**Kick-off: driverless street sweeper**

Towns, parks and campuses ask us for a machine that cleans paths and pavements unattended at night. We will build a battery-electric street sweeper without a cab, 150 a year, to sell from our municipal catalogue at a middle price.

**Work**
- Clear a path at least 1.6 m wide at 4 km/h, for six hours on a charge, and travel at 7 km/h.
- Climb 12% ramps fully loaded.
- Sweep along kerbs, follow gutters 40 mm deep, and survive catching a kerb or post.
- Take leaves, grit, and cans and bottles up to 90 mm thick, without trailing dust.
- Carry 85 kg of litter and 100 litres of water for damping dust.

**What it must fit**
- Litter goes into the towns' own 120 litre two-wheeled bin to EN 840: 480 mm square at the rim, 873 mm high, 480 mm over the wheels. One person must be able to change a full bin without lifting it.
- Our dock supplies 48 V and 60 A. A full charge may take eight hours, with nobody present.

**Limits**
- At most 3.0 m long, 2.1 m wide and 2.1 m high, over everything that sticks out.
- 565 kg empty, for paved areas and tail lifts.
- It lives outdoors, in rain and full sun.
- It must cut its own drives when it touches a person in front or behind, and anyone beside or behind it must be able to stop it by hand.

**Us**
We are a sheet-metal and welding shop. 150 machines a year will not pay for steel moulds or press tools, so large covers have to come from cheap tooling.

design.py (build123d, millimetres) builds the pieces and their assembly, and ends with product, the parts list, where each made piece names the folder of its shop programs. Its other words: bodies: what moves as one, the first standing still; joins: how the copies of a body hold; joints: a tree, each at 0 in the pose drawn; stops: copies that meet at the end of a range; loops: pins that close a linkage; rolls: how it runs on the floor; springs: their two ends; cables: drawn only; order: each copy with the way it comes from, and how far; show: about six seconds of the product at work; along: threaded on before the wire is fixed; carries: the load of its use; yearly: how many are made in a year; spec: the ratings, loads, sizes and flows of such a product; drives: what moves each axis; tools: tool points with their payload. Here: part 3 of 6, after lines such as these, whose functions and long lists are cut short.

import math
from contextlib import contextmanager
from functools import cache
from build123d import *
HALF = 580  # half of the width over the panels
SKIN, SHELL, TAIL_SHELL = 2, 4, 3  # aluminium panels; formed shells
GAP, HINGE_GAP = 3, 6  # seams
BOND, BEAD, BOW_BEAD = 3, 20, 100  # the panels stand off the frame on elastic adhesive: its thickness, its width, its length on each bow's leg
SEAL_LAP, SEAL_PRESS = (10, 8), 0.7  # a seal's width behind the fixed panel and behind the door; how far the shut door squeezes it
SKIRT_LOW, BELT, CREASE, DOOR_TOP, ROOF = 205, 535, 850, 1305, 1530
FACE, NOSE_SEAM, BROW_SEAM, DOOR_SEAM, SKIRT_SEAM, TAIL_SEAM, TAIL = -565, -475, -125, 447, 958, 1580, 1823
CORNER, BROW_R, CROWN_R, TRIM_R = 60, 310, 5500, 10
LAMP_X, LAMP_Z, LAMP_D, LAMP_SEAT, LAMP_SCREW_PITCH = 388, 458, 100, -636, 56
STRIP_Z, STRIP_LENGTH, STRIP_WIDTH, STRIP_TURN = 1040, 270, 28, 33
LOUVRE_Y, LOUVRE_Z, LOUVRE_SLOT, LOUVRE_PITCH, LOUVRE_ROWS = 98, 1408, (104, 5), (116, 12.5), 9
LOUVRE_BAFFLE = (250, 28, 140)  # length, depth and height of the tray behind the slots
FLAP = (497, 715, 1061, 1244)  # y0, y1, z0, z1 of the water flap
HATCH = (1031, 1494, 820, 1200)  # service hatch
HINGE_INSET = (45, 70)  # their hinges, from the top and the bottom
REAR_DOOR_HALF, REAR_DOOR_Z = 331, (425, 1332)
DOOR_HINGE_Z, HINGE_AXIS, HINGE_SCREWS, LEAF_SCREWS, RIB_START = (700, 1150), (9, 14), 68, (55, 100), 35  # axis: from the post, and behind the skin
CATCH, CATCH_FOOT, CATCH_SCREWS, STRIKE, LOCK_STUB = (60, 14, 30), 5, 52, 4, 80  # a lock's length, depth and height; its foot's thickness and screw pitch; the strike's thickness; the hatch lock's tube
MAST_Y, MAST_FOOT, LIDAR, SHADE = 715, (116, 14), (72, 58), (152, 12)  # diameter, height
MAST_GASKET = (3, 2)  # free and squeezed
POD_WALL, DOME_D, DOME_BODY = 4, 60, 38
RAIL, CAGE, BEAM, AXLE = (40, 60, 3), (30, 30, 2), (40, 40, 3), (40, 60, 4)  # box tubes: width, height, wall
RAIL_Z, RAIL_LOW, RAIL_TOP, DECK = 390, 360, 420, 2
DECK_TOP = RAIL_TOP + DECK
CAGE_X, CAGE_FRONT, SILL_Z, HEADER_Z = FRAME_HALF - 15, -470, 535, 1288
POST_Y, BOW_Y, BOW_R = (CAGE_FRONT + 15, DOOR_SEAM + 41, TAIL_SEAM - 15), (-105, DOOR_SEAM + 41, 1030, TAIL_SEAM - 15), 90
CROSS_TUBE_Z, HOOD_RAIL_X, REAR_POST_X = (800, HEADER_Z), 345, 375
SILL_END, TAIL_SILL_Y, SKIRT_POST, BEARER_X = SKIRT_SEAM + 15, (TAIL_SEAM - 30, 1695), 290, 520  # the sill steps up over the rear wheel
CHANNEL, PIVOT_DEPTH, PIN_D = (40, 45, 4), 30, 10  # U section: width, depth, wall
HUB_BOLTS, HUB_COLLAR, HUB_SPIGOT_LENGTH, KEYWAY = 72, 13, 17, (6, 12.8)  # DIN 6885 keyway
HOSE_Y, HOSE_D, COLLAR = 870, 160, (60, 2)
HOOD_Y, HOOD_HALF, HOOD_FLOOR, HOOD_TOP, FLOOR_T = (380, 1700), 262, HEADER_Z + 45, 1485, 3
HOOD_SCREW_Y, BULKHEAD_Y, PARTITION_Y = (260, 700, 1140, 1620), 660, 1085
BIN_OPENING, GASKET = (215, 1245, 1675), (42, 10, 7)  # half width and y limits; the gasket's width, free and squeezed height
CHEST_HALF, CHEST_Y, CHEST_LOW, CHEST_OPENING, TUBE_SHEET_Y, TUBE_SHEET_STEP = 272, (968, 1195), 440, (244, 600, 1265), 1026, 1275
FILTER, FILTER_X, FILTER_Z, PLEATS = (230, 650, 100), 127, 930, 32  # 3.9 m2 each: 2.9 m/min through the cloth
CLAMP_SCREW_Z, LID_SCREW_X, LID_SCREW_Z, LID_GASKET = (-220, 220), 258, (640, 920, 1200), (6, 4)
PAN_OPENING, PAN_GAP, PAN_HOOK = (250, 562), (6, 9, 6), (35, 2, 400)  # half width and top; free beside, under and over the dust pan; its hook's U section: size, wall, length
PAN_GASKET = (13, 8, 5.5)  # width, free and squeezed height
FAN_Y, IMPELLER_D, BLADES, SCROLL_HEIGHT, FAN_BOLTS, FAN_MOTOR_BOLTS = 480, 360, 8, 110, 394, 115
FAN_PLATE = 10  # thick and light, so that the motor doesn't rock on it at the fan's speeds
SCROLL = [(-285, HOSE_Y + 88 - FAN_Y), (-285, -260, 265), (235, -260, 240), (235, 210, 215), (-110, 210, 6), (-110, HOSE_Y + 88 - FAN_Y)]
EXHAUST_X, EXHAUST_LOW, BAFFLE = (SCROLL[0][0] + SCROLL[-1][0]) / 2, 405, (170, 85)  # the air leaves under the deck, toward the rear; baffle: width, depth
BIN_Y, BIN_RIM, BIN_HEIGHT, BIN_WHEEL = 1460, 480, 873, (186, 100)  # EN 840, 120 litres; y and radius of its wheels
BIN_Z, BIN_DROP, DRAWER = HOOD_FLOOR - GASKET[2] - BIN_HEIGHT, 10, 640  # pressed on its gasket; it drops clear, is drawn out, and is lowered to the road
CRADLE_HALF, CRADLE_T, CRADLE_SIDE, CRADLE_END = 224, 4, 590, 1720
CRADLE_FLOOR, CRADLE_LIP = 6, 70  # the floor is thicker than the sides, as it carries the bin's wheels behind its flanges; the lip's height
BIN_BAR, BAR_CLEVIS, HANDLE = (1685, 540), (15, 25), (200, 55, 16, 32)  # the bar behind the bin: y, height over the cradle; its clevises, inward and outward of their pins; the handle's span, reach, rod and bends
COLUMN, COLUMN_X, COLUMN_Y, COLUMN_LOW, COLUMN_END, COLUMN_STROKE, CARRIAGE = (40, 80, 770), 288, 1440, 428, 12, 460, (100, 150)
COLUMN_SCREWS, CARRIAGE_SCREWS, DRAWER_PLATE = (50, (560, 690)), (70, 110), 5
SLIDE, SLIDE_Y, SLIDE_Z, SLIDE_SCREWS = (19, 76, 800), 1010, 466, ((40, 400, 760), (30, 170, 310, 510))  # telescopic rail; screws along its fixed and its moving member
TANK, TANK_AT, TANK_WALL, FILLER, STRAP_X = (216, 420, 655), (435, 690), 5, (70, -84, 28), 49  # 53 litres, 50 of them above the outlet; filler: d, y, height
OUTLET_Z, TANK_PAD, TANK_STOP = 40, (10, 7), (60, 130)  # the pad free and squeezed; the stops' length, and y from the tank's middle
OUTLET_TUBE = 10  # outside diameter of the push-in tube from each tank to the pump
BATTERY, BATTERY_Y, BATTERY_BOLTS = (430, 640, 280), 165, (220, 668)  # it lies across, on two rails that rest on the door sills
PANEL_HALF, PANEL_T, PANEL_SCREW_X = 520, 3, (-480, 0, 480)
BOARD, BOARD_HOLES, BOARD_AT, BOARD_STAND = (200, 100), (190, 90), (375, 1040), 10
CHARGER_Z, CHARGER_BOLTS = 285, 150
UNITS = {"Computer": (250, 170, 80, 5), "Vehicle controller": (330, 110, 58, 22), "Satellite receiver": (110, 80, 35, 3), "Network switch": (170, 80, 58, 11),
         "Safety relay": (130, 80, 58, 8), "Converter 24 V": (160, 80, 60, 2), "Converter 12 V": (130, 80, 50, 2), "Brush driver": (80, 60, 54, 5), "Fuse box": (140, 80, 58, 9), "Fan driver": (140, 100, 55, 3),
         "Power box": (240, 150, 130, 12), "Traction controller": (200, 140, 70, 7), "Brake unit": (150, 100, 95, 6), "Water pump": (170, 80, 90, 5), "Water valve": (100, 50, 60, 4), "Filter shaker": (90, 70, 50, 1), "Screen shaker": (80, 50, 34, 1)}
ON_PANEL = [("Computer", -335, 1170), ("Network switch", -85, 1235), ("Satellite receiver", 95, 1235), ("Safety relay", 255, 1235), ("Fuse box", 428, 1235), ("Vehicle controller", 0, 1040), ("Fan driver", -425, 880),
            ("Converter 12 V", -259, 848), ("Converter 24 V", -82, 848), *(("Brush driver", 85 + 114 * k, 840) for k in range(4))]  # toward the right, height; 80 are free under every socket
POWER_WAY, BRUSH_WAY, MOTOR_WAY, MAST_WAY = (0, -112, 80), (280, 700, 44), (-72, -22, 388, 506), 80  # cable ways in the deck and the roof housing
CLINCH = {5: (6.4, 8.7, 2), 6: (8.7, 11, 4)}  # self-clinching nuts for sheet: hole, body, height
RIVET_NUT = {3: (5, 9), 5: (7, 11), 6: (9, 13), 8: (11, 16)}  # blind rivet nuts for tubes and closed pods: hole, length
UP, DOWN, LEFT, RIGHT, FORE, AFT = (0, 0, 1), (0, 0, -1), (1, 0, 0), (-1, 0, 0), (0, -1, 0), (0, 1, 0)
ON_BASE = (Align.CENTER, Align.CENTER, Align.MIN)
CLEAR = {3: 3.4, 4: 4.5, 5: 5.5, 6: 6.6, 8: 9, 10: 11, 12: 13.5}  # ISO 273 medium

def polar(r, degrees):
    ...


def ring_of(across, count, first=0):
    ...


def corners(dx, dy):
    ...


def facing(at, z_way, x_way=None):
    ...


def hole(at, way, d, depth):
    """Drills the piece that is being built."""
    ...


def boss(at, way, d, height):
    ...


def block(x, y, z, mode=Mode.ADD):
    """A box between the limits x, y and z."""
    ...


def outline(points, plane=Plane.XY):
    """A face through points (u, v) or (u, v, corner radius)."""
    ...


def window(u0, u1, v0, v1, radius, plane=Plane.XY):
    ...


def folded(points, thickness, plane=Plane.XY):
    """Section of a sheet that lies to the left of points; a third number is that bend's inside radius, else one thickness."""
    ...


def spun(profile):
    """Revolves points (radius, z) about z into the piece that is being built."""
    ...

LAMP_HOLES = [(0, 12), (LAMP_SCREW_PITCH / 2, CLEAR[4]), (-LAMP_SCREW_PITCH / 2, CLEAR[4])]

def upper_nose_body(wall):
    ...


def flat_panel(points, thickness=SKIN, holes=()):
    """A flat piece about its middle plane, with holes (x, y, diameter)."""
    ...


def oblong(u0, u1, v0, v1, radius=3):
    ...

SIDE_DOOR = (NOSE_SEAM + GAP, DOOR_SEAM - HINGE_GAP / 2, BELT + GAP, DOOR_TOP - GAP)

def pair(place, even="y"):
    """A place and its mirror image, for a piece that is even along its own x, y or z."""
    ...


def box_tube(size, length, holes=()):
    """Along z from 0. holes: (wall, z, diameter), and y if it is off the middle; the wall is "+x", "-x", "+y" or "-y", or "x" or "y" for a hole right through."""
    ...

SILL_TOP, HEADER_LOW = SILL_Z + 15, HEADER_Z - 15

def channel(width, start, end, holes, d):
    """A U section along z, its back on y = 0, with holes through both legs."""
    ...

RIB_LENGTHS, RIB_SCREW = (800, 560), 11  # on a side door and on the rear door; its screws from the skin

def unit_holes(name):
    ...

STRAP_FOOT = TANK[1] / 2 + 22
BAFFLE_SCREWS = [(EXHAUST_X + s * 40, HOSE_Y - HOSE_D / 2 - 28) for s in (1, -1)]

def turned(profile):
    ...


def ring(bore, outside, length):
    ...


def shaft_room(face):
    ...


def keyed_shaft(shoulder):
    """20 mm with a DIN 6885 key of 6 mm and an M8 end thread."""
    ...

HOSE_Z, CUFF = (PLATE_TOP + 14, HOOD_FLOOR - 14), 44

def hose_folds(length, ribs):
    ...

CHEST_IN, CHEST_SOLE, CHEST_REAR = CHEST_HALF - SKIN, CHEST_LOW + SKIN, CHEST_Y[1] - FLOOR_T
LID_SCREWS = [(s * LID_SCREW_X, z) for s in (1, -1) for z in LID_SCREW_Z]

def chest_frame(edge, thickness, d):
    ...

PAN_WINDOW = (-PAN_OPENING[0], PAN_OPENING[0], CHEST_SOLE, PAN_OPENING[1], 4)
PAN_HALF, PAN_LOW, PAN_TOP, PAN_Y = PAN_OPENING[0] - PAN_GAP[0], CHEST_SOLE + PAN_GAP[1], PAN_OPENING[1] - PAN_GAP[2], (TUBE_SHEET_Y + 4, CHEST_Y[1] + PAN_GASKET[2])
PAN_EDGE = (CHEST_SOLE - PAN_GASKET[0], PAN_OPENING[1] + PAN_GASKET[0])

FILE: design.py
def make_chest_frame():
    with BuildPart() as frame:
        add(chest_frame(oblong(-CHEST_HALF, CHEST_HALF, PAN_EDGE[0], HOOD_FLOOR, 0), FLOOR_T, CLINCH[6][0]))
        extrude(window(*PAN_WINDOW), amount=FLOOR_T, both=True, mode=Mode.SUBTRACT)
    return frame.part


def make_pan_gasket():
    half = PAN_OPENING[0] + PAN_GASKET[0]
    with BuildPart() as gasket:
        extrude(window(-half, half, *PAN_EDGE, 8), amount=PAN_GASKET[1])
        extrude(window(*PAN_WINDOW), amount=PAN_GASKET[1], mode=Mode.SUBTRACT)
    return gasket.part


def make_dust_pan():
    """It holds 8.5 litres, under both filters. It comes out with the drawer, and is lifted off and tipped whenever the bin is emptied."""
    with BuildPart() as pan:
        section = folded([(-PAN_HALF, PAN_TOP), (-PAN_HALF, PAN_LOW, 6), (PAN_HALF, PAN_LOW, 6), (PAN_HALF, PAN_TOP)], SKIN, Plane.XZ.offset(-PAN_Y[1]))
        extrude(section, amount=PAN_Y[1] - PAN_Y[0] - SKIN)
    return pan.part


def make_pan_front():
    return flat_panel([(-PAN_HALF, PAN_TOP), (-PAN_HALF, PAN_LOW, 6 + SKIN), (PAN_HALF, PAN_LOW, 6 + SKIN), (PAN_HALF, PAN_TOP)])


def make_pan_plate():
    """The pan's rear wall: it lies between the drawer's sides, and shuts the chest. Its top flange is the grip."""
    top = PAN_EDGE[1] + FLOOR_T
    with BuildPart() as plate:
        extrude(folded([(PAN_Y[1] + 30, top), (PAN_Y[1], top), (PAN_Y[1], PAN_EDGE[0])], FLOOR_T, Plane.YZ), amount=COLUMN_X - 3, both=True)
    return plate.part


def make_pan_hook():
    """A U section along z, its back on y = 0, that drops over the drawer's tie."""
    size, wall, length = PAN_HOOK
    with BuildPart() as hook:
        block((-size / 2, size / 2), (0, size), (-length / 2, length / 2))
        block((wall - size / 2, size / 2 - wall), (wall, size), (-length / 2, length / 2), Mode.SUBTRACT)
    return hook.part


LID_EDGE = oblong(-CHEST_HALF, CHEST_HALF, CHEST_OPENING[1] - 20, CHEST_OPENING[2] + 20, 8)


def make_lid_gasket():
    return chest_frame(LID_EDGE, LID_GASKET[0], 8)


def make_chest_lid():  # it comes off in the bin's bay, to change the filters
    return flat_panel(LID_EDGE, FLOOR_T, [(*at, 7.5) for at in LID_SCREWS])


def make_tube_sheet():
    """The filters' seat; it steps back at the top to meet the partition."""
    width, height, _ = FILTER
    line = [(TUBE_SHEET_Y, CHEST_SOLE), (TUBE_SHEET_Y, TUBE_SHEET_STEP), (PARTITION_Y + 1.5, TUBE_SHEET_STEP), (PARTITION_Y + 1.5, HOOD_FLOOR)]
    with BuildPart() as sheet:
        extrude(folded(line, FLOOR_T, Plane.YZ), amount=CHEST_IN, both=True)
        with BuildSketch(Plane.XZ.offset(-TUBE_SHEET_Y)):
            with Locations((0, FILTER_Z)), GridLocations(2 * FILTER_X, 0, 2, 1):
                RectangleRounded(width - 19, height - 19, 4)
            with Locations(*[(0, FILTER_Z + z) for z in CLAMP_SCREW_Z]):
                Circle(CLINCH[6][0] / 2)
        extrude(amount=FLOOR_T, mode=Mode.SUBTRACT)
    return sheet.part


def make_filter():
    """On its gasket at z = 0, with a lip that enters the tube sheet; the pleats stand upright."""
    width, height, depth = FILTER
    half = width / 2 - 12
    front = [(half * (k / PLEATS - 1), 3 if k % 2 else depth - 2) for k in range(2 * PLEATS + 1)]
    with BuildPart() as element:
        extrude(window(-width / 2, width / 2, -height / 2, height / 2, 4), amount=depth)
        extrude(window(10 - width / 2, width / 2 - 10, 10 - height / 2, height / 2 - 10, 4), amount=-FLOOR_T)
        extrude(outline([(-half, depth), *front, (half, depth)], Plane.XZ), amount=height / 2 - 10, both=True, mode=Mode.SUBTRACT)
    return element.part


CLAMP_T = 4


def make_filter_clamp():
    """Presses both filters on their gaskets, and carries the shaker."""
    half, height = FILTER_X + FILTER[0] / 2 - 2, FILTER[1] / 2
    holes = [(0, z, CLEAR[6]) for z in CLAMP_SCREW_Z] + [(y, x, CLINCH[5][0]) for x, y in unit_holes("Filter shaker")]
    with BuildPart() as clamp:
        add(flat_panel(oblong(-half, half, -height, height, 6), CLAMP_T, holes))
        for s in (1, -1):
            for y0, y1 in ((20 - height, -10), (10, height - 20)):
                extrude(window(s * 36, s * (half - 14), y0, y1, 12), amount=CLAMP_T, both=True, mode=Mode.SUBTRACT)
    return clamp.part


def star_screw(length):
    with BuildPart() as screw:
        boss((0, 0, 0), DOWN, 6, length)
        boss((0, 0, 0), UP, 14, 10)
        extrude(outline([(*polar(11 if k % 2 else 18, 36 * k), 3) for k in range(10)], Plane.XY.offset(10)), amount=10)
    return screw.part


def make_bin_gasket():
    half, front, rear = BIN_OPENING
    with BuildPart() as gasket:
        extrude(window(-half - GASKET[0], half + GASKET[0], front - GASKET[0] + 4, rear + GASKET[0] - 4, 45), amount=GASKET[1])
        extrude(window(-half - 2, half + 2, front - 2, rear + 2, 6), amount=GASKET[1], mode=Mode.SUBTRACT)
    return gasket.part


BIN_BASE = (190, -210, 170)  # half width, front and back of its floor


def make_bin():
    (half, front, back), top = BIN_BASE, BIN_RIM / 2 - 15
    def tub(wall):
        return [window(wall - half, half - wall, front + wall, back - wall, 35 - wall, Plane.XY.offset(wall)), window(wall - top, top - wall, wall - top, top - wall, 35 - wall, Plane.XY.offset(BIN_HEIGHT))]
    with BuildPart() as wheeled:
        loft(tub(0), ruled=True)
        fillet(wheeled.edges().group_by(Axis.Z)[0], 8)
        extrude(window(-BIN_RIM / 2, BIN_RIM / 2, -BIN_RIM / 2, BIN_RIM / 2, 45, Plane.XY.offset(BIN_HEIGHT - 25)), amount=25)
        boss((-BIN_RIM / 2, *BIN_WHEEL), LEFT, 22, BIN_RIM)
        boss((-170, top + 90, BIN_HEIGHT - 25), LEFT, 25, 340)
        for s in (1, -1):
            boss((s * BIN_RIM / 2, *BIN_WHEEL), (-s, 0, 0), 2 * BIN_WHEEL[1], 38)
            block((s * 150, s * 170), (top, top + 90), (BIN_HEIGHT - 36, BIN_HEIGHT - 14))
        loft(tub(3), ruled=True, mode=Mode.SUBTRACT)
    return wheeled.part


CRADLE_LOW, SLIDE_X = BIN_Z - CRADLE_FLOOR, COLUMN_X + DRAWER_PLATE
CRADLE_FRONT = BIN_Y + BIN_BASE[1] - 1.1  # the bin's front wall at the top of the lip
CARRIAGE_Z = CRADLE_LOW + CRADLE_SIDE - CARRIAGE[1] / 2
CARRIAGE_HOLES, COLUMN_HOLES = corners(*CARRIAGE_SCREWS), [(s * COLUMN_SCREWS[0] / 2, z) for s in (1, -1) for z in COLUMN_SCREWS[1]]


CRADLE_RIM, CRADLE_BEND = (CRADLE_FRONT + 30, BIN_Y + BIN_WHEEL[0] - BIN_WHEEL[1] - 12, 60), 1.5 * CRADLE_FLOOR  # y limits and height of its two flanges, ahead of the bin's wheels


def make_cradle():
    """The bin rolls on to its floor, as far as the lip. z = 0 is its underside."""
    out, (start, end, height) = CRADLE_HALF + CRADLE_T + CRADLE_FLOOR, CRADLE_RIM
    with BuildPart() as cradle:
        extrude(folded([(-out, height), (-out, 0, CRADLE_BEND), (out, 0, CRADLE_BEND), (out, height)], CRADLE_FLOOR, Plane.XZ.offset(-start)), amount=start - end)
        lip = [(CRADLE_FRONT - CRADLE_FLOOR, CRADLE_LIP), (CRADLE_FRONT - CRADLE_FLOOR, 0, CRADLE_BEND), (CRADLE_END, 0)]
        extrude(folded(lip, CRADLE_FLOOR, Plane.YZ), amount=out - CRADLE_FLOOR - CRADLE_BEND, both=True)
        extrude(window(-BIN_RIM / 2 - 12, BIN_RIM / 2 + 12, end + 40, CRADLE_END, 8), amount=CRADLE_FLOOR)  # under the whole width of the wheels
    return cradle.part

def make_cradle_side():
    """Lapped inside the cradle's flange; the bin has 10 to spare on each side. An arm reaches past the bin, and ends in a fork for the bar."""
    (start, end, height), top, neck = CRADLE_RIM, CARRIAGE[0] / 2 + 5, CRADLE_SIDE - CARRIAGE[1]
    low, (bar, z), half = CRADLE_FLOOR + CRADLE_BEND, BIN_BAR, CHANNEL[0] / 2 - CHANNEL[2]
    root, tip = bar - CAGE[0] / 2, bar + 24
    arm = [(tip, z - 50, 12), (tip, z - half, 8), (root, z - half), (root, z + half), (tip, z + half, 8), (tip, CRADLE_SIDE, 12)]
    edge = [(start, low), (end, low), (end, 2 * height, 20), (COLUMN_Y + top, neck - 60, 20), *arm, (COLUMN_Y - top, CRADLE_SIDE, 10), (COLUMN_Y - top, neck, 20), (start, height)]
    return flat_panel(edge, CRADLE_T, [(COLUMN_Y + y, CARRIAGE_Z - CRADLE_LOW + z, CLEAR[6]) for y, z in CARRIAGE_HOLES])


BAR_PIVOT, BAR_TAIL = Vector(-CRADLE_HALF - CRADLE_T - BAR_CLEVIS[0], BIN_BAR[0], CRADLE_LOW + BIN_BAR[1]), 13
BAR_REST = Vector(PIVOT_DEPTH - CHANNEL[2], BAR_CLEVIS[1])  # the edge of the clevis that the wide open bar meets
BAR_OPEN = round(180 + math.degrees(math.atan2(BAR_REST.X, BAR_REST.Y) - math.asin(CAGE[1] / 2 / BAR_REST.length)), 1)


def make_bin_bar():
    """A gate that holds the bin against the lip, above the middle of its load. It turns on the right clevis and is pinned in the left; unpinned, it won't pull the drawer."""
    length = 2 * (BAR_TAIL - BAR_PIVOT.X)
    return box_tube(CAGE, length, [("y", BAR_TAIL, PIN_D + 0.2), ("y", length - BAR_TAIL, PIN_D + 2)])


def make_bar_clevis():
    return channel(CHANNEL[0], -BAR_CLEVIS[0], BAR_CLEVIS[1], [0], PIN_D)


def make_lock_pin():  # its two balls, which stand out under the clevis, and its lanyard are left out
    r, end = PIN_D / 2 - 0.04, -CHANNEL[0] - 10
    return turned([(0, 32), (4, 32), (4, 26), (14, 26, 2), (14, 20, 2), (7, 14), (7, 4), (9, 3), (9, 0), (r, 0), (r, end + 2), (r - 2, end), (0, end)])


def make_drawer_handle():
    """On the back of the bin bar, whose pins pass the pull to cradle and drawer."""
    span, reach, d, radius = HANDLE
    with BuildPart() as handle:
        with BuildLine(Plane.XZ):
            FilletPolyline((span / 2, 0), (span / 2, reach), (-span / 2, reach), (-span / 2, 0), radius=radius)
        with BuildSketch(), Locations((span / 2, 0)):
            Circle(d / 2)
        sweep()
    return handle.part


def make_drawer_side():
    low, high, top = SLIDE_Z - SLIDE[1] / 2, SLIDE_Z + SLIDE[1] / 2, COLUMN_SCREWS[1][1] + 20
    edge = [(SLIDE_Y, low, 6), (COLUMN_Y + 110, low, 6), (COLUMN_Y + 110, high, 20), (COLUMN_Y + 42, top, 10), (COLUMN_Y - 42, top, 10), (COLUMN_Y - 110, high, 20), (SLIDE_Y, high, 6)]
    return flat_panel(edge, DRAWER_PLATE, [(COLUMN_Y + y, z, CLEAR[6]) for y, z in COLUMN_HOLES] + [(SLIDE_Y + y, SLIDE_Z, CLEAR[6]) for y in SLIDE_SCREWS[1]])


def make_drawer_tie():
    return box_tube(CAGE, 2 * COLUMN_X)


SLIDE_HOLES = [(y, s * 27) for y in SLIDE_SCREWS[0] for s in (1, -1)]


def make_slide_bracket():
    """About the middle of its length; its back, on x = 0, takes the rail."""
    with BuildPart() as bracket:
        extrude(folded([(0, SLIDE_Z + SLIDE[1] / 2 - DECK_TOP), (0, 0), (36, 0)], 3, Plane.XZ), amount=SLIDE[2] / 2 - 10, both=True)
        for y, z in SLIDE_HOLES:
            hole((0, y - SLIDE[2] / 2, SLIDE_Z - DECK_TOP + z), LEFT, 7.5, 3)
    return bracket.part


def make_slide_rail():
    """Along y; the drawer lies on x = 0. Its middle member and its balls are left undrawn."""
    thick, height, length = SLIDE
    with BuildPart() as rail:
        block((3, thick), (0, length), (-height / 2, height / 2))
        block((3, 5), (0, length), (-15, 15), Mode.SUBTRACT)
        block((5, 12), (0, length), (-20, 20), Mode.SUBTRACT)
        block((12, 16), (20, DRAWER + 120), (-8, 8), Mode.SUBTRACT)
        for y, z in SLIDE_HOLES:
            hole((thick, y, z), RIGHT, 6, 12)
    return rail.part


def make_slide_runner():
    with BuildPart() as runner:
        block((0, 5.1), (0, SLIDE[2]), (-14.9, 14.9))
        block((5.1, 11.9), (0, SLIDE[2]), (-19.9, 19.9))
        block((11.9, 15.9), (20, 120), (-7.9, 7.9))
        for y in SLIDE_SCREWS[1]:
            hole((0, y, 0), LEFT, 6, 10)
    return runner.part


def make_lift_column():
    """Along z from its foot, its back on x = 0; motor, gears and socket sit in its top."""
    thick, width, height = COLUMN
    with BuildPart() as column:
        extrude(window(-thick, 0, -width / 2, width / 2, 4), amount=height)
        run = (COLUMN_END, COLUMN_END + CARRIAGE[1] + COLUMN_STROKE)
        block((8 - thick, -12), (-18, 18), run, Mode.SUBTRACT)
        block((-thick, 8 - thick), (-8, 8), run, Mode.SUBTRACT)
        boss((-thick / 2, 0, height), UP, 16, PLUG_LENGTH)
        for y, z in COLUMN_HOLES:
            hole((0, y, z - COLUMN_LOW), RIGHT, 6, 14)
    return column.part


CARRIAGE_FACE = CRADLE_HALF + CRADLE_T - COLUMN_X


def make_lift_carriage():
    """About the middle of its height."""
    thick, (width, height) = COLUMN[0], CARRIAGE
    with BuildPart() as carriage:
        block((8.1 - thick, -12.1), (-17.9, 17.9), (-height / 2, height / 2))
        block((-thick - 2, 8.1 - thick), (-7.9, 7.9), (-height / 2, height / 2))
        block((CARRIAGE_FACE, -thick - 2), (-width / 2, width / 2), (-height / 2, height / 2))
        for y, z in CARRIAGE_HOLES:
            hole((CARRIAGE_FACE, y, z), LEFT, 6, 15)
    return carriage.part


SCROLL_LOW = HOOD_FLOOR - SCROLL_HEIGHT
FAN_FACE = SCROLL_LOW - 3 - FAN_PLATE  # the motor's flange, under the scroll floor and the motor plate
FAN_SEAT, BLADE = 24, (120, 80, 66)  # impeller above the flange; length, height and heading of a blade
FAN_INLET = FAN_FACE + FAN_SEAT + BLADE[1]  # the inlet collar's lower edge, which dips through the shroud


def make_scroll():
    with BuildPart() as scroll:
        extrude(folded(SCROLL[::-1], SKIN), amount=SCROLL_HEIGHT)
    return scroll.part


def make_scroll_floor():
    edge = [(x + math.copysign(8, x) if abs(x) > 200 else x + 8, y + math.copysign(8, y), (r[0] + 8 if r[0] > 8 else r[0]) if r else 4) for x, y, *r in SCROLL]
    return flat_panel(edge, 3, [(0, 0, IMPELLER_D + 10), (EXHAUST_X, HOSE_Y - FAN_Y, HOSE_D + 0.4), *((*at, CLINCH[6][0]) for at in ring_of(FAN_BOLTS, 6))])


def make_scroll_end():
    return flat_panel(oblong(SCROLL[0][0] - SKIN, SCROLL[-1][0] + SKIN, 0, SCROLL_HEIGHT, 0))


EXHAUST_TOP = SCROLL_LOW - 14


def make_exhaust_hose():  # with a cuff at the top
    r, length = HOSE_D / 2, EXHAUST_TOP - CUFF - EXHAUST_LOW
    return turned([(r, 0), *hose_folds(length, 24), (r + 3, length + CUFF), (r - 0.5, length + CUFF), (r - 0.5, length)])


def make_exhaust_baffle():
    """Hangs under the deck, and turns the air rearward, away from the mouth."""
    width, depth = BAFFLE
    y = BAFFLE_SCREWS[0][1]
    with BuildPart() as baffle:
        line = [(HOSE_Y + HOSE_D / 2 + 10, -depth), (y + depth, -depth), (y + 14, -30), (y + 14, 0), (y - 12, 0)]
        extrude(folded(line, SKIN, Plane.YZ), amount=width / 2, both=True)
        for x, _ in BAFFLE_SCREWS:
            hole((x - EXHAUST_X, y, 0), DOWN, CLEAR[5], SKIN)
    return baffle.part


def make_silencer_pad():
    return flat_panel(oblong(-120, 120, -50, 50), 10)


def flat_disc(d, thickness, holes):
    with BuildPart() as disc:
        boss((0, 0, 0), UP, d, thickness)
        for x, y, size in holes:
            hole((x, y, 0), UP, size, thickness)
    return disc.part


def make_fan_plate():
    return flat_disc(FAN_BOLTS + 24, FAN_PLATE, [(0, 0, 95.3), *((*at, CLEAR[8]) for at in ring_of(FAN_MOTOR_BOLTS, 4, 45)), *((*at, CLEAR[6]) for at in ring_of(FAN_BOLTS, 6))])


BLADE_PLACES, BLADE_TAB = [Rot(0, 0, 360 * k / BLADES) * Pos(HOSE_D / 2 + 5, 0) * Rot(0, 0, BLADE[2]) for k in range(BLADES)], 30


def impeller_plate(holes):
    """Its slots take the blades' tabs, which centre the shroud on the disc."""
    with BuildPart() as plate:
        add(flat_disc(IMPELLER_D, 3, holes))
        with Locations(*[place * Pos(BLADE[0] / 2, 0) for place in BLADE_PLACES]):
            Box(BLADE_TAB + 0.2, 3.2, 8, mode=Mode.SUBTRACT)
    return plate.part


def make_impeller_disc():
    """The welded wheel is balanced on its hub to G6.3, 36 g mm, by rivets in the ring of small holes."""
    return impeller_plate([(0, 0, 40.2), *((*at, CLEAR[8]) for at in ring_of(HUB_BOLTS, 4, 45)), *((*at, 4.2) for at in ring_of(IMPELLER_D - 20, 2 * BLADES, 5))])


def make_impeller_shroud():
    return impeller_plate([(0, 0, HOSE_D + 6), *((*at, 4.2) for at in ring_of(IMPELLER_D - 20, 2 * BLADES, 5))])


def make_impeller_blade():
    length, height, _ = BLADE
    a, b = (length - BLADE_TAB) / 2, (length + BLADE_TAB) / 2
    edge = [(0, 0), (a, 0), (a, -3), (b, -3), (b, 0), (length, 0)]
    return flat_panel(edge + [(u, height - v) for u, v in edge[::-1]], 3)


def make_fan_motor():
    with BuildPart() as motor:
        boss((0, 0, 0), UP, 140, 175)
        with BuildSketch(Plane.XY.offset(20)), PolarLocations(72, 20):
            Rectangle(12, 4)
        extrude(amount=125)
        boss((0, 0, 0), DOWN, 95, 3)
        shaft_room(-3)
        for x, y in ring_of(FAN_MOTOR_BOLTS, 4, 45):
            hole((x, y, 0), UP, 8, 16)
    return motor.part


def make_fan_shaft():
    return keyed_shaft(HUB_COLLAR - FAN_SEAT)


# ================================================================ water
def tank_body(wall):
    width, length, height = TANK
    d, y, rise = FILLER
    levels = [(wall, 0), *((z + dz, 5 * (dz == 0)) for z in (150, 300, 450) for dz in (-28, 0, 28)), (height - wall, 0)]  # three stiffening grooves
    with BuildPart() as body:
        loft([window(w - width / 2, width / 2 - w, w - length / 2, length / 2 - w, 36 - w, Plane.XY.offset(z)) for z, w in ((z, wall + groove) for z, groove in levels)], ruled=True)
        fillet(body.edges().group_by(Axis.Z)[0] + body.edges().group_by(Axis.Z)[-1], 18 - wall)
        neck = outline([(0, height - 12), (d / 2 + 11, height - 12), (d / 2 + 11, height - wall), (d / 2 - wall, height - wall, 4 + wall), (d / 2 - wall, height + rise - wall, 6 - wall), (0, height + rise - wall)], Plane.XZ.offset(-y))
        revolve(neck, Axis((0, y, 0), UP))
    return body.part


def make_water_tank():
    with BuildPart() as tank:
        add(tank_body(0))
        add(tank_body(TANK_WALL), mode=Mode.SUBTRACT)
        hole((0, FILLER[1], TANK[2] + FILLER[2]), DOWN, 50, 2 * TANK_WALL)
        hole((0, TANK[1] / 2, OUTLET_Z), FORE, 16, 2 * TANK_WALL)
    return tank.part


def make_tank_cap():
    r = FILLER[0] / 2 - 0.7
    return turned([(0, 0), (r, 0), (r, -18), (r + 1, -20), (r + 4, -20), (r + 4, 4, 2), (0, 4)])


def make_tank_outlet():
    socket = OUTLET_TUBE / 2 + 0.1
    return turned([(4, -10), (8, -10), (8, 0), (15, 0), (15, 4), (9, 4), (9, 22), (socket, 22), (socket, 5), (4, 5)])


STRAP = (20, 2)


def make_tank_pad():
    return flat_panel(oblong(-65, 65, -10, 170, 5), TANK_PAD[0])


def make_tank_strap():
    half, top, foot = TANK[1] / 2, TANK[2] + TANK_PAD[1], STRAP_FOOT + 12
    side = [(foot, 0), (half, 0, 4), (half, top, 18)]
    with BuildPart() as strap:
        extrude(folded([(-y, *rest) for y, *rest in side] + side[::-1], STRAP[1], Plane.YZ), amount=STRAP[0] / 2, both=True)
        for s in (1, -1):
            hole((0, s * STRAP_FOOT, 0), UP, CLEAR[6], STRAP[1])
    return strap.part


# ================================================================ electrics
PANEL_Y = CAGE_FRONT + 30 + PANEL_T  # the face that the units sit on
ON_THE_PANEL = facing((0, PANEL_Y, 0), AFT, RIGHT)
COVER = (BOARD[0] + 12, BOARD[1] + 12, 38, 2)  # width, depth, height, wall
COVER_SCREWS = [(s * (COVER[0] / 2 + 7), 0) for s in (1, -1)]
CHANNELS, CHANNEL_PITCH = ("pump", "shaker", "lamps", "brake lamps", "left strip", "right strip", "sounder"), 19
TERMINALS = {"supply": (-81, -41), "control": (-58, -41), **{name: (CHANNEL_PITCH * k - 33, -41) for k, name in enumerate(CHANNELS)}}
CABLE_SEAL = (186, 26, 10)  # the foam that closes the cover's only window, which looks down
PANEL_WAYS = [(-235, 985, 44), (215, 1040, 44)]
BOARD_POSTS = corners(*BOARD_HOLES) + [(TERMINALS["lamps"][0] + CHANNEL_PITCH / 2, s * BOARD_HOLES[1] / 2) for s in (1, -1)]
PANEL_NUTS = [(x + u, z + v) for name, x, z in ON_PANEL for u, v in unit_holes(name)] + [(BOARD_AT[0] + u, BOARD_AT[1] + v) for u, v in COVER_SCREWS]


def make_electrics_panel():
    holes = [(x, z, 6.6) for x in PANEL_SCREW_X for z in CROSS_TUBE_Z] + PANEL_WAYS
    holes += [(*at, CLINCH[5][0]) for at in PANEL_NUTS] + [(BOARD_AT[0] + u, BOARD_AT[1] + v, 4.2) for u, v in BOARD_POSTS]
    return flat_panel(oblong(-PANEL_HALF, PANEL_HALF, CROSS_TUBE_Z[0] - 15, CROSS_TUBE_Z[1] + 12, 8), PANEL_T, holes)


def make_relay_board():
    with BuildPart() as board:
        extrude(window(-BOARD[0] / 2, BOARD[0] / 2, -BOARD[1] / 2, BOARD[1] / 2, 0), amount=1.6)
        for x, y in BOARD_POSTS:
            hole((x, y, 0), UP, 3.2, 1.6)
    return board.part


def make_board_cover():
    width, depth, height, wall = COVER
    with BuildPart() as cover:
        extrude(window(-width / 2, width / 2, -depth / 2, depth / 2, 5), amount=height)
        extrude(window(-width / 2 - 14, width / 2 + 14, -8, 8, 5), amount=3)
        extrude(window(wall - width / 2, width / 2 - wall, wall - depth / 2, depth / 2 - wall, 3), amount=height - wall, mode=Mode.SUBTRACT)
        for x, y in COVER_SCREWS:
            hole((x, y, 0), UP, CLEAR[5], 3)
        block((-CABLE_SEAL[0] / 2, CABLE_SEAL[0] / 2), (-depth, 0), (0, CABLE_SEAL[1]), Mode.SUBTRACT)
    return cover.part


def make_cable_seal():
    length, height, thickness = CABLE_SEAL
    return flat_panel(oblong(-length / 2 - 0.5, length / 2 + 0.5, 0, height + 0.5, 1), thickness, [(x, BOARD_STAND + 6, 7 if name == "supply" else 5) for name, (x, _) in TERMINALS.items()])


PLUG_Z, PLUG_LENGTH = (16, 44), 14


def plug_at(name, k):
    """Where a unit's kth socket stands; many sockets take two rows in turn, so that none is within 25 of the next."""
    width, depth, _, count = UNITS[name]
    return (k - (count - 1) / 2) * min(width / count, 38), -depth / 2, PLUG_Z[width / count < 25 and k % 2]


def sealed_unit(name, fins=0):
    """A sealed case on a foot, its keyed sockets in one or two rows on the -y side."""
    width, depth, height, plugs = UNITS[name]
    with BuildPart() as unit:
        extrude(window(-width / 2 - 15, width / 2 + 15, -depth / 2, depth / 2, 4), amount=3)
        extrude(window(-width / 2, width / 2, -depth / 2, depth / 2, 5), amount=height)
        if fins:
            with Locations((0, 0, height)), GridLocations(width / (fins + 1), 0, fins, 1):
                Box(width / (fins + 1) - 4, depth, 18, mode=Mode.SUBTRACT)
        for k in range(plugs):
            boss(plug_at(name, k), FORE, 16, PLUG_LENGTH)
        for x, y in unit_holes(name):
            hole((x, y, 0), UP, CLEAR[5], 3)
    return unit.part


def motor_unit(name):
    """A unit whose motor or coil lies along x on its foot."""
    width, depth, height, _ = UNITS[name]
    d = min(depth, height) - 8
    with BuildPart() as unit:
        add(sealed_unit(name))
        block((-width / 2, width / 6), (-depth, depth), (PLUG_Z[0] + 12, height), Mode.SUBTRACT)
        boss((2 - width / 2, 0, height - d / 2 - 2), LEFT, d, 2 * width / 3)
    return unit.part


def make_power_box():
    width, depth, height, _ = UNITS["Power box"]
    with BuildPart() as box:
        add(sealed_unit("Power box"))
        boss((70, 0, height), UP, 60, 14)  # isolator
        block((40, 100), (-7, 7), (height + 14, height + 32))
    return box.part


BATTERY_POLES = [(x, 60 - BATTERY[1] / 2, BATTERY[2]) for x in (-44, 44, -110, 110)]  # plus, minus, data, main switch


def make_battery():
    width, length, height = BATTERY
    with BuildPart() as battery:
        extrude(window(-width / 2, width / 2, -length / 2, length / 2, 8), amount=height - 24)
        extrude(window(-width / 2 - 2, width / 2 + 2, -length / 2 - 2, length / 2 + 2, 10, Plane.XY.offset(height - 24)), amount=24)
        extrude(window(-BATTERY_BOLTS[0] / 2 - 30, BATTERY_BOLTS[0] / 2 + 30, -length / 2 - 26, length / 2 + 26, 6), amount=4)
        for pole, d in zip(BATTERY_POLES, (26, 26, 16, 16)):
            boss(pole, UP, d, 20)
        for s in (1, -1):  # a handle at each end
            boss((-70, s * (length / 2 + 40), 150), LEFT, 16, 140)
            for x in (60, -60):
                boss((x, s * length / 2, 150), (0, s, 0), 12, 40)
        for x, y in corners(*BATTERY_BOLTS):
            hole((x, y, 0), UP, CLEAR[8], 4)
    return battery.part


def make_charging_contacts():
    with BuildPart() as contacts:
        extrude(window(-95, 95, -35, 35, 8), amount=16)
        with Locations(*[(x, 0, 16) for x in (-45, 45)]):
            Box(60, 44, 4, align=ON_BASE)
        boss((0, 0, 16), UP, 12, 2)  # the pilot contact, which makes last and breaks first
        for s in (1, -1):
            hole((s * CHARGER_BOLTS / 2, 0, 0), UP, 6, 13)
    return contacts.part


def make_stop_button():  # for a 22 mm panel hole
    return turned([(0, -40), (10, -40), (10, -14), (11, -14), (11, 0), (15, 0), (15, 10), (9, 10), (9, 18), (20, 18), (20, 27, 5), (0, 31)])


def panel_device(head, grip=0):
    """For the same hole: a round head of that height, and a wing to turn it by."""
    with BuildPart() as device:
        spun([(0, -40), (10, -40), (10, -14), (11, -14), (11, 0), (15, 0), (15, head, 2), (0, head)])
        if grip:
            extrude(window(-4, 4, -14, 14, 3, Plane.XY.offset(head)), amount=grip)
    return device.part


# ================================================================ lamps and sensors
LAMP_T, LAMP_GASKET = 13, (1.5, 1)  # the gasket free and squeezed


def lamp_holes():
    for s in (1, -1):
        hole((s * LAMP_SCREW_PITCH / 2, 0, 0), UP, 4, 9.5)


def make_lamp_gasket():
    return flat_disc(LAMP_D - 4, LAMP_GASKET[0], [(x, 0, d) for x, d in LAMP_HOLES])


def make_lamp_ring():
    return turned([(35, 0), (LAMP_D / 2, 0), (LAMP_D / 2, LAMP_T, 6), (35, LAMP_T, 6)])


def make_lamp_reflector():
    with BuildPart() as lamp:
        spun([(0, 0), (35, 0), (35, 11), (30, 11), (17, 5), (15, 5), (13, 13, 7), (0, 15)])
        for s in (1, -1):
            boss((s * LAMP_SCREW_PITCH / 2, 0, 0), UP, 9, 11)
        lamp_holes()
    return lamp.part


def make_tail_lamp():
    with BuildPart() as lamp:
        spun([(0, 0), (LAMP_D / 2, 0), (LAMP_D / 2, LAMP_T, 6), (0, LAMP_T + 3)])
        lamp_holes()
    return lamp.part


def on_the_corner(length, width, height, radius):
    """A bar with round ends whose back follows the nose's corner."""
    with BuildPart() as bar:
        with BuildSketch(Plane.XY.offset(-4)):
            SlotOverall(length, width)
        extrude(amount=height + 4)
        fillet(bar.edges().group_by(Axis.Z)[-1], radius)
        hole((-length, 0, 0.1 - CORNER), LEFT, 2 * CORNER, 2 * length)
    return bar.part


def make_amber_strip():
    return on_the_corner(STRIP_LENGTH, STRIP_WIDTH, 9, 7)


def make_strip_bezel():
    with BuildPart() as bezel:
        add(on_the_corner(STRIP_LENGTH + 10, STRIP_WIDTH + 10, 3, 2))
        with BuildSketch():
            SlotOverall(STRIP_LENGTH, STRIP_WIDTH)
        extrude(amount=5, both=True, mode=Mode.SUBTRACT)
    return bezel.part


def make_marker():
    return turned([(0, -12), (5.9, -12), (5.9, 0), (18, 0), (18, 6), (15, 22, 11), (0, 24)])


def make_camera():
    return turned([(0, -30), (9.9, -30), (9.9, 0), (13, 0), (13, 3, 1.5), (7, 3), (0, 5)])


def make_side_camera():
    with BuildPart() as camera:
        extrude(window(-34, 34, -22, 22, 5), amount=3)
        add(make_camera())
    return camera.part


def make_ranger():
    return turned([(0, -24), (9.9, -24), (9.9, 0), (12, 0), (12, 2, 1), (0, 2)])


DOME_SCREWS = ring_of(DOME_D - 10, 3, 90)


def make_dome_lidar():
    with BuildPart() as lidar:
        spun([(0, -22), (DOME_BODY / 2, -22), (DOME_BODY / 2, 0), (DOME_D / 2, 0), (DOME_D / 2, 3), (21, 3), (21, 26, 20), (0, 26)])
        for x, y in DOME_SCREWS:
            hole((x, y, 0), UP, CLEAR[3], 3)
    return lidar.part


MAST_SCREWS, FOOT_SCREWS = ring_of(LIDAR[0] - 20, 3, 90), ring_of(MAST_FOOT[0] - 14, 3, 30)  # the lidar on its foot, from below; the foot on the housing, from above


def make_mast_foot():
    d, height = MAST_FOOT
    with BuildPart() as foot:
        spun([(8, 0), (d / 2, 0), (d / 2, 5), (d / 2 - 13, 5), (LIDAR[0] / 2 + 3, height), (8, height)])
        for x, y in FOOT_SCREWS:
            hole((x, y, 0), UP, CLEAR[5], height)
        for x, y in MAST_SCREWS:
            hole((x, y, 0), UP, CLEAR[4], height)
    return foot.part


def make_mast_gasket():
    return flat_disc(MAST_FOOT[0], MAST_GASKET[0], [(0, 0, MAST_WAY), *((*at, CLEAR[5]) for at in FOOT_SCREWS)])


def make_roof_lidar():
    d, height = LIDAR
    with BuildPart() as lidar:
        spun([(0, 0), (d / 2, 0), (d / 2, 12), (d / 2 - 1, 13), (d / 2 - 1, height - 6), (d / 2, height - 5), (d / 2, height), (0, height)])
        for x, y in MAST_SCREWS:
            hole((x, y, 0), UP, 4, 10)
        hole((0, 0, height), DOWN, 5, 10)
    return lidar.part


def make_sun_shade():
    d, height = SHADE
    return turned([(CLEAR[5] / 2, 0), (d / 2, 0), (d / 2, 5), (30, height), (CLEAR[5] / 2, height)])


ANTENNA_STUD = (15.875, 25.4 / 11)  # 5/8-11


def make_antenna():
    r = ANTENNA_STUD[0] / 2
    return turned([(0, -16), (r, -16), (r, 0), (78, 0), (78, 8), (46, 32, 60), (0, 32)])


def make_aerial():
    return turned([(0, -12), (5, -12), (5, 0), (11, 0), (11, 8), (7, 10), (7, 26), (12, 30), (12, 46, 8), (0, 46)])


# ================================================================ door fittings
def make_hinge():
    """The frame's leaf, about the z axis; the door lies toward +x, outside is +y. Two lugs stop the door at 90 degrees."""
    with BuildPart() as hinge:
        block((-25, -3), (-4, -2.5), (-30, 30))
        for z in (-30, 15):
            block((-3, 0), (-4, 0), (z, z + 15))
            block((-2.9, 0.5), (0, 4), (z, z + 15))
            boss((0, 0, z), UP, 5, 15)
        boss((0, 0, -15), UP, 2.4, 30)
    return hinge.part


def make_hinge_leaf():
    with BuildPart() as leaf:
        block((3, 25), (-4, -2.5), (-30, 30))
        block((0, 3), (-4, 0), (-14.9, 14.9))
        block((0, 3), (-4, -2.5), (-14.9, 14.9), Mode.SUBTRACT)
        block((2, 3), (-4, -2.5), (-14.9, 14.9))
        boss((0, 0, -14.9), UP, 5, 29.8)
        hole((0, 0, -15), UP, 2.46, 30)
    return leaf.part


POST_DEPTH = BOND + CAGE[0] / 2  # the screws of hinges and locks, behind the skin
NECK, NECK_HALF, HINGE_HOLE_Y = (23, 30), 13, HINGE_AXIS[1] - POST_DEPTH
SIDE_HINGE_Y, REAR_HINGE_X = POST_Y[1] - CAGE[1] / 2 - HINGE_AXIS[0], REAR_POST_X - CAGE[0] / 2 - HINGE_AXIS[0]


def make_door_hinge():
    """A concealed hinge's base, about the z axis; the door lies toward +x, outside is +y. A bridge stops the arm at 90 degrees."""
    back = -HINGE_AXIS[0]
    with BuildPart() as base:
        block((back, back + 4), (-13, 11), (-HINGE_SCREWS / 2 - 10, HINGE_SCREWS / 2 + 10))
        block((back + 1.5, back + 4), (-13, 11), (-NECK_HALF, NECK_HALF), Mode.SUBTRACT)
        for z in (NECK_HALF, -NECK_HALF - 8):
            extrude(window(back, 13, -8, 11, 3, Plane.XY.offset(z)), amount=8)
        block((8, 13), (5, 10), (-NECK_HALF, NECK_HALF))
        boss((0, 0, -NECK_HALF), UP, 8, 2 * NECK_HALF)
        for s in (1, -1):
            hole((back, HINGE_HOLE_Y, s * HINGE_SCREWS / 2), LEFT, CLEAR[6], 4)
    return base.part


def make_hinge_arm():
    """A swan neck round the panel's edge, and a pad that is screwed to the door's rib."""
    half, skin = NECK_HALF - 0.1, HINGE_AXIS[1]
    with BuildPart() as arm:
        with BuildSketch():
            Circle(NECK[1])
            Circle(NECK[0], mode=Mode.SUBTRACT)
            add(outline([(-5, -NECK[1]), (NECK[1], -NECK[1]), (NECK[1], skin), (15, skin), (-5, 0)]), mode=Mode.INTERSECT)
            add(window(-5, 5, -NECK[0] - 2, 0, 0))
            add(window(NECK[0] + 2, LEAF_SCREWS[1] + 10, -3, skin, 0))
            Circle(7)
            Circle(4.03, mode=Mode.SUBTRACT)
        extrude(amount=half, both=True)
        for x in LEAF_SCREWS:
            hole((x, skin - RIB_SCREW, -half), UP, 5, 2 * half)
    return arm.part


def make_catch():
    """Its foot is screwed to a post on x = 0; the door's inside is y = 0. Its 200 N ask 450 N of each screw."""
    length, depth, height = CATCH
    with BuildPart() as catch:
        block((0, length), (-STRIKE - depth, -STRIKE), (-height / 2, height / 2))
        extrude(window(STRIKE - 2 * POST_DEPTH, -STRIKE, -CATCH_SCREWS / 2 - 9, CATCH_SCREWS / 2 + 9, 4, Plane.YZ), amount=CATCH_FOOT)
        for s in (1, -1):
            hole((0, -POST_DEPTH, s * CATCH_SCREWS / 2), LEFT, CLEAR[6], CATCH_FOOT)
    return catch.part


def make_strike():
    with BuildPart() as strike:
        block((CATCH[0] - 20, CATCH[0]), (-STRIKE, 0), (-CATCH[2] / 2, CATCH[2] / 2))
    return strike.part


# ================================================================ seals and elastic beads
# The hollow rubber profiles are drawn solid, and as high as they stand free
def door_seal(rim, door, hinge, way):
    """A ring behind the gaps round a door (u0, u1, z0, z1). Its lip is cut back where the necks of the hinges pass, whose axis lies at u = hinge."""
    (u0, u1, z0, z1), lap, height = door, SEAL_LAP[1], BOND + SEAL_PRESS
    neck = math.sqrt(NECK[0] ** 2 - (HINGE_AXIS[1] + SEAL_PRESS) ** 2) - 0.2
    with BuildPart() as seal:
        add(flat_panel(rim, height))
        extrude(window(u0 + lap, u1 - lap, z0 + lap, z1 - lap, 6), amount=height, both=True, mode=Mode.SUBTRACT)
        for z in DOOR_HINGE_Z:
            block((hinge + way * neck, hinge + way * RIB_START), (z - NECK_HALF, z + NECK_HALF), (-height, height), Mode.SUBTRACT)
    return seal.part


def make_door_seal():
    """It reaches down behind the front skirt's top edge, and up behind the flank."""
    low, rear, step_y, top = SILL_Z - 11, DOOR_SEAM + HINGE_GAP / 2 + SEAL_LAP[0], BROW_SEAM + GAP, DOOR_TOP + SEAL_LAP[0]
    rim = [(NOSE_SEAM, low), (rear, low), (rear, top), (step_y, top), (step_y, DOOR_TOP), (NOSE_SEAM, DOOR_TOP, TRIM_R)]
    return door_seal(rim, SIDE_DOOR, SIDE_HINGE_Y, -1)


def make_rear_door_seal():
    """Its sill stays under the drawer, and takes the door's lower edge."""
    half = REAR_DOOR_HALF + HINGE_GAP + SEAL_LAP[0]
    rim = oblong(-half, half, DECK_TOP, REAR_DOOR_Z[1] + GAP + SEAL_LAP[0])
    return door_seal(rim, (-REAR_DOOR_HALF - GAP, REAR_DOOR_HALF, REAR_DOOR_Z[0] + 2 - SEAL_LAP[1], REAR_DOOR_Z[1]), REAR_HINGE_X, -1)


def make_nose_seal():
    """On the front post, against the rear edges of both noses; about its middle."""
    half = (DOOR_TOP - TRIM_R - BELT) / 2
    return flat_panel(oblong(-5, 5, -half, half, 0), CAGE_FRONT - NOSE_SEAM + SEAL_PRESS)


def lid_seal(opening, hinged, hinge_inset):
    """About the middle of the opening (y0, y1, z0, z1), with the flank's inside on z = 0. hinged: 1 at the rear edge, -1 at the front; it is thinner behind the hinges."""
    u, v, lap = (opening[1] - opening[0]) / 2, (opening[3] - opening[2]) / 2, SEAL_LAP[0]
    within = lambda by: window(hinged * (GAP + by - u), hinged * (u - HINGE_GAP - by), GAP + by - v, v - GAP - by, 6)
    with BuildPart() as seal:
        extrude(window(-u - lap, u + lap, -v - lap, v + lap, 8), amount=-BOND)
        extrude(within(1), amount=SEAL_PRESS)
        extrude(within(SEAL_LAP[1]), amount=BOND, both=True, mode=Mode.SUBTRACT)
        with Locations(*[(hinged * (u - HINGE_GAP / 2), s * (v - hinge_inset)) for s in (1, -1)]):
            Box(50, 60, BOND, mode=Mode.SUBTRACT)
    return seal.part


def make_flap_seal():
    return lid_seal(FLAP, 1, HINGE_INSET[0])


def make_hatch_seal():
    return lid_seal(HATCH, -1, HINGE_INSET[1])


def make_flank_bead():
    """On side post, header, corner post and sills. The flank grows by 0.5 at each end, a sixth of the bead's thickness."""
    (_, front, rear), half, low = POST_Y, BEAD / 2, BELT + GAP
    outer = [(front - half, low), (SILL_END - 5, low), (SILL_END - 5, SILL_TOP + 5), (rear + half, SILL_TOP + 5), (rear + half, HEADER_Z + half), (front - half, HEADER_Z + half)]
    inner = [(front + half, SILL_TOP - 4), (SILL_END - 5 - BEAD, SILL_TOP - 4), (SILL_END - 5 - BEAD, SILL_TOP + 5 + BEAD), (rear - half, SILL_TOP + 5 + BEAD), (rear - half, HEADER_Z - half), (front + half, HEADER_Z - half)]
    with BuildPart() as bead:
        add(flat_panel(outer, BOND))
        for cut in (outline(inner), window(FLAP[0] - SEAL_LAP[0], FLAP[1], FLAP[2] - SEAL_LAP[0], FLAP[3] + SEAL_LAP[0], 0)):
            extrude(cut, amount=BOND, both=True, mode=Mode.SUBTRACT)
    return bead.part


def make_bow_bead():
    return flat_panel(oblong(-BEAD / 2, BEAD / 2, 0, BOW_BEAD, 0), BOND)


def seam_bead(low):
    """It fills the seam between the flanks and a shell, from z = low over both shoulders, and runs on under the roof's lap."""
    with BuildPart() as bead:
        extrude(folded([(HALF, low), (HALF, ROOF, CORNER - 5), (-HALF, ROOF, CORNER - 5), (-HALF, low)], 5, Plane.XZ), amount=-GAP)
    return bead.part


def make_brow_bead():
    return seam_bead(DOOR_TOP)


def make_tail_bead():
    return seam_bead(BELT + GAP)


def make_crease_bead():
    with BuildPart() as bead:
        block((-2 * HALF, 2 * HALF), (2 * FACE, NOSE_SEAM - SEAL_PRESS), (CREASE, CREASE + GAP))
        add(upper_nose_body(0), mode=Mode.INTERSECT)
        add(upper_nose_body(3 * SHELL), mode=Mode.SUBTRACT)
    return bead.part


BAFFLE_SILL = LOUVRE_Z - (LOUVRE_ROWS - 1) * LOUVRE_PITCH[1] / 2 - LOUVRE_SLOT[1] / 2
BAFFLE_LINE = [(0, -20), (0, 0), (-LOUVRE_BAFFLE[1], LOUVRE_BAFFLE[1]), (-LOUVRE_BAFFLE[1], LOUVRE_BAFFLE[2])]  # outward and up, from the lowest slot's edge


def make_louvre_baffle():
    """Air passes over its top edge; water runs down it, and out through the lowest slots."""
    with BuildPart() as baffle:
        extrude(folded(BAFFLE_LINE, SKIN, Plane.XZ), amount=LOUVRE_BAFFLE[0] / 2, both=True)
    return baffle.part


def make_baffle_cheek():
    return flat_panel([BAFFLE_LINE[1], (*BAFFLE_LINE[2], SKIN), BAFFLE_LINE[3], (0, ROOF - CORNER - BAFFLE_SILL)])


# ================================================================ standard parts
HEX = {4: (7, 2.8, 3.2), 5: (8, 3.5, 4.7), 6: (10, 4, 5.2), 8: (13, 5.3, 6.8), 10: (16, 6.4, 8.4), 12: (18, 7.5, 10.8), 16: (24, 10, 14.8)}  # across flats, head, nut
CAP_HEAD = {4: (7, 3), 5: (8.5, 4), 6: (10, 5), 8: (13, 6), 12: (18, 10)}  # diameter, key


def hexagon(flats, start, height, mode=Mode.ADD):
    extrude(outline([polar(flats / math.sqrt(3), 60 * k) for k in range(6)], Plane.XY.offset(start)), amount=height, mode=mode)


@cache
def cap_screw(d, length):
    head, key = CAP_HEAD[d]
    with BuildPart() as screw:
        spun([(0, -length), (d / 2, -length), (d / 2, 0), (head / 2, 0), (head / 2, 0.9 * d), (head / 2 - 0.1 * d, d), (0, d)])
        hexagon(key, 0.45 * d, d, Mode.SUBTRACT)
    return screw.part


@cache
def hex_bolt(d, length):
    with BuildPart() as bolt:
        boss((0, 0, 0), DOWN, d, length)
        hexagon(HEX[d][0], 0, HEX[d][1])
    return bolt.part

@cache
def pan_screw(d, length, head, height):
    with BuildPart() as screw:
        spun([(0, -length), (d / 2, -length), (d / 2, 0), (head / 2, 0), (head / 2, 0.45 * height), (0.28 * head, height), (0, height)])
        hexagon(0.6 * d, 0.4 * height, height, Mode.SUBTRACT)
    return screw.part


@cache
def nut(d, flats, height, collar=0):
    with BuildPart() as piece:
        hexagon(flats, 0, height)
        if collar:
            with Locations((0, 0, height)):
                Cone(0.47 * flats, 0.4 * flats, collar, align=ON_BASE)
        hole((0, 0, 0), UP, d, height + collar)
    return piece.part


def lock_nut(d):
    return nut(d, HEX[d][0], HEX[d][2], 0.3 * d)


def clinch_nut(d):
    shank, body, height = CLINCH[d]
    return turned([(d / 2, -0.9), (shank / 2, -0.9), (shank / 2, 0), (body / 2, 0), (body / 2, height), (d / 2, height)])


def rivet_nut(d):  # its flush head and its bulge are left out
    shank, length = RIVET_NUT[d]
    return turned([(d / 2, -length), (shank / 2, -length), (shank / 2, 0), (d / 2, 0)])


def make_weld_stud():  # ISO 13918 PT
    return turned([(0, 0), (3.75, 0), (3.75, 0.8), (3, 0.8), (3, 15.5), (2.5, 16), (0, 16)])


def grommet(d):
    """For a hole of d in sheet of 2 or 3 mm."""
    r = d / 2
    return turned([(r - 2, -3), (r - 0.2, -3), (r + 0.3, -2), (r + 0.3, 0), (r + 3, 0), (r + 3, 2.5, 1), (r - 2, 2.5, 1)])


def make_edge_trim():
    """Lines the way of the traction cables through the deck."""
    grown = lambda by, z: window(MOTOR_WAY[0] - by, MOTOR_WAY[1] + by, MOTOR_WAY[2] - by, MOTOR_WAY[3] + by, 12 + by, Plane.XY.offset(z))
    with BuildPart() as trim:
        extrude(grown(0.3, 0), amount=DECK)
        extrude(grown(3, 0), amount=-2.5)
        extrude(grown(-2, 0), amount=3, both=True, mode=Mode.SUBTRACT)
    return trim.part


CLIP_Z = -CHANNEL[0] - 1.2


def make_clevis_pin():
    r, end = PIN_D / 2 - 0.025, -CHANNEL[0] - 5
    return turned([(0, 4), (8, 4), (9, 3), (9, 0), (r, 0), (r, CLIP_Z + 1.025), (4, CLIP_Z + 1.025), (4, CLIP_Z - 0.025), (r, CLIP_Z - 0.025), (r, end + 1), (r - 1, end), (0, end)])


def make_e_clip():
    with BuildPart() as clip:
        add(ring(8, 16, 1))
        block((0, 8), (-3.3, 3.3), (0, 1), Mode.SUBTRACT)
    return clip.part


def make_kingpin_bush():
    return turned([(10, -20), (12.52, -20), (12.52, 0), (17, 0), (17, 2.7), (10, 2.7)])


def make_link_bush():  # 1.4 of side play in its channel takes up the weldments' errors
    end = CAGE[0] / 2 + 0.3
    return turned([(PIN_D / 2, -end), (7.7, -end), (8.02, 0.3 - end), (8.02, end - 0.3), (7.7, end), (PIN_D / 2, end)])


BEARINGS = {6204: (20, 28.6, 47, 14), 6205: (25, 33.6, 52, 15)}  # bore, inner ring, outside, width


def inner_ring(number):
    bore, shoulder, _, width = BEARINGS[number]
    return ring(bore, shoulder, width)


def outer_ring(number):
    _, shoulder, outside, width = BEARINGS[number]
    return ring(shoulder + 0.1, outside, width)


def make_magnet():
    return flat_disc(10, 3, [])


def make_standoff():
    return turned([(1.5, 0), (2.1, 0), (2.1, BOARD_STAND + PANEL_T), (1.5, BOARD_STAND + PANEL_T)])


# ================================================================ how it goes together
PLACES, LATCHES, BODIES, STEPS = {}, {}, {"frame": []}, [[]]
JOINS, JOINTS, LOOPS, STOPS, DRIVES, SPRINGS, TOOLS = ([] for _ in range(7))
SIDES = {1: "left", -1: "right"}
FLIP = Rot(180, 0, 0)


def xyz(vector):
    return [round(v, 5) + 0 for v in Vector(vector)]


def axis_of(place):
    return Plane(place).z_dir


def sided(place, side, even="y"):
    return pair(place, even)[side < 0]


def put(name, place, body="frame", **joins):
    """One more copy of a piece; joins: weld, glue, press or clamp, each with the copies that it is joined to."""
    PLACES.setdefault(name, []).append(place)
    copy = f"{name}-{len(PLACES[name])}"
    BODIES.setdefault(body, []).append(copy)
    JOINS.extend([copy, other, kind] for kind, others in joins.items() for other in others)
    return copy


def step(copies, way=None, travel=60, **more):
    """way: where the copies come from, or a list of straight moves from their place outward."""
    words = {"path": [xyz(move) for move in way]} if isinstance(way, list) else {"from": xyz(way), "travel": travel} if way else {}
    STEPS[-1].append({"put": list(copies), **words, **more})


def fit(name, place, way=None, travel=60, body="frame", **joins):
    copy = put(name, place, body, **joins)
    step([copy], way, travel)
    return copy


def fasten(name, places, body="frame", travel=None, then=None, **joins):
    """Screws, nuts, washers and bushes, each along its own z axis; then: the moves that take one on out of a tight place."""
    ways, length = {}, name.rpartition("x")[2]
    for place in places:
        ways.setdefault(tuple(xyz(axis_of(place))), []).append(put(name, place, body, **joins))
    for way, copies in ways.items():
        reach = travel or (float(length) + 2 if length[0].isdigit() else 22)
        for some in [[copy] for copy in copies] if then else [copies]:
            step(some, [Vector(way) * reach, *then] if then else way, reach)
    return [copy for copies in ways.values() for copy in copies]


def spots(place, points, z=0, flip=False):
    return [place * Pos(x, y, z) * (FLIP if flip else Rot()) for x, y in points]


def clinched(d, places, sheet, thickness, body="frame"):
    """Nuts in the far face of a sheet whose near face lies at places."""
    fasten(f"Clinch nut M{d}", [place * Pos(0, 0, -thickness) * FLIP for place in places], body, 6, press=[sheet])


def riveted(d, places, wall):
    fasten(f"Rivet nut M{d}", places, travel=15, crimp=[wall])


def lined(place, ways, sheet, thickness):
    """Grommets in the cable ways (x, y, diameter) of a sheet whose face lies at place, put in from behind."""
    for x, y, d in ways:
        fasten(f"Grommet {d}", [place * Pos(x, y, -thickness) * FLIP], travel=6, press=[sheet])


@contextmanager
def aside(group, way, travel=60):
    """What is put on within is built on the bench, and goes on as one."""
    STEPS.append([])
    yield
    steps = STEPS.pop()
    STEPS[-1].append({"group": group, "steps": steps})
    step(["@" + group], way, travel)


def joint(name, on, at, axis, kind="hinge", moves=None, **words):
    JOINTS.append({"name": name, "type": kind, "on": on, "moves": moves or name, "at": xyz(at), "axis": xyz(axis), **words})


def drive(name, by, rated, peak, speed, brake=False, shared=None):
    DRIVES.append({"joint": name, "by": by, "rated": rated, "peak": peak, "speed": speed, "brake": brake, **({"with": shared} if shared else {})})


def loop(first, second, at, axis):
    LOOPS.append({"between": [first, second], "at": xyz(at), "axis": xyz(axis)})


def across(x, y, z=RAIL_Z):
    return facing((x, y, z), LEFT, AFT)


def lengthwise(x, y, z=RAIL_Z):
    return facing((x, y, z), AFT, RIGHT)


def forked(pin, legs, along):
    """A channel or clevis whose legs point along legs to the pin, its length along along."""
    return facing(Vector(pin) - Vector(legs) * PIVOT_DEPTH, along, Vector(legs).cross(Vector(along)))


def pinned(at, head, body="frame", clip=None):
    place = facing(Vector(at) + Vector(head) * CHANNEL[0] / 2, head, clip and -Vector(clip))
    pin, = fasten("Clevis pin", [place], body, 46)
    fit("E-clip", place * Pos(0, 0, CLIP_Z), -Plane(place).x_dir, 14, body)
    return pin


def strut(start, end, pin):
    return facing(start, Vector(end) - Vector(start), pin)
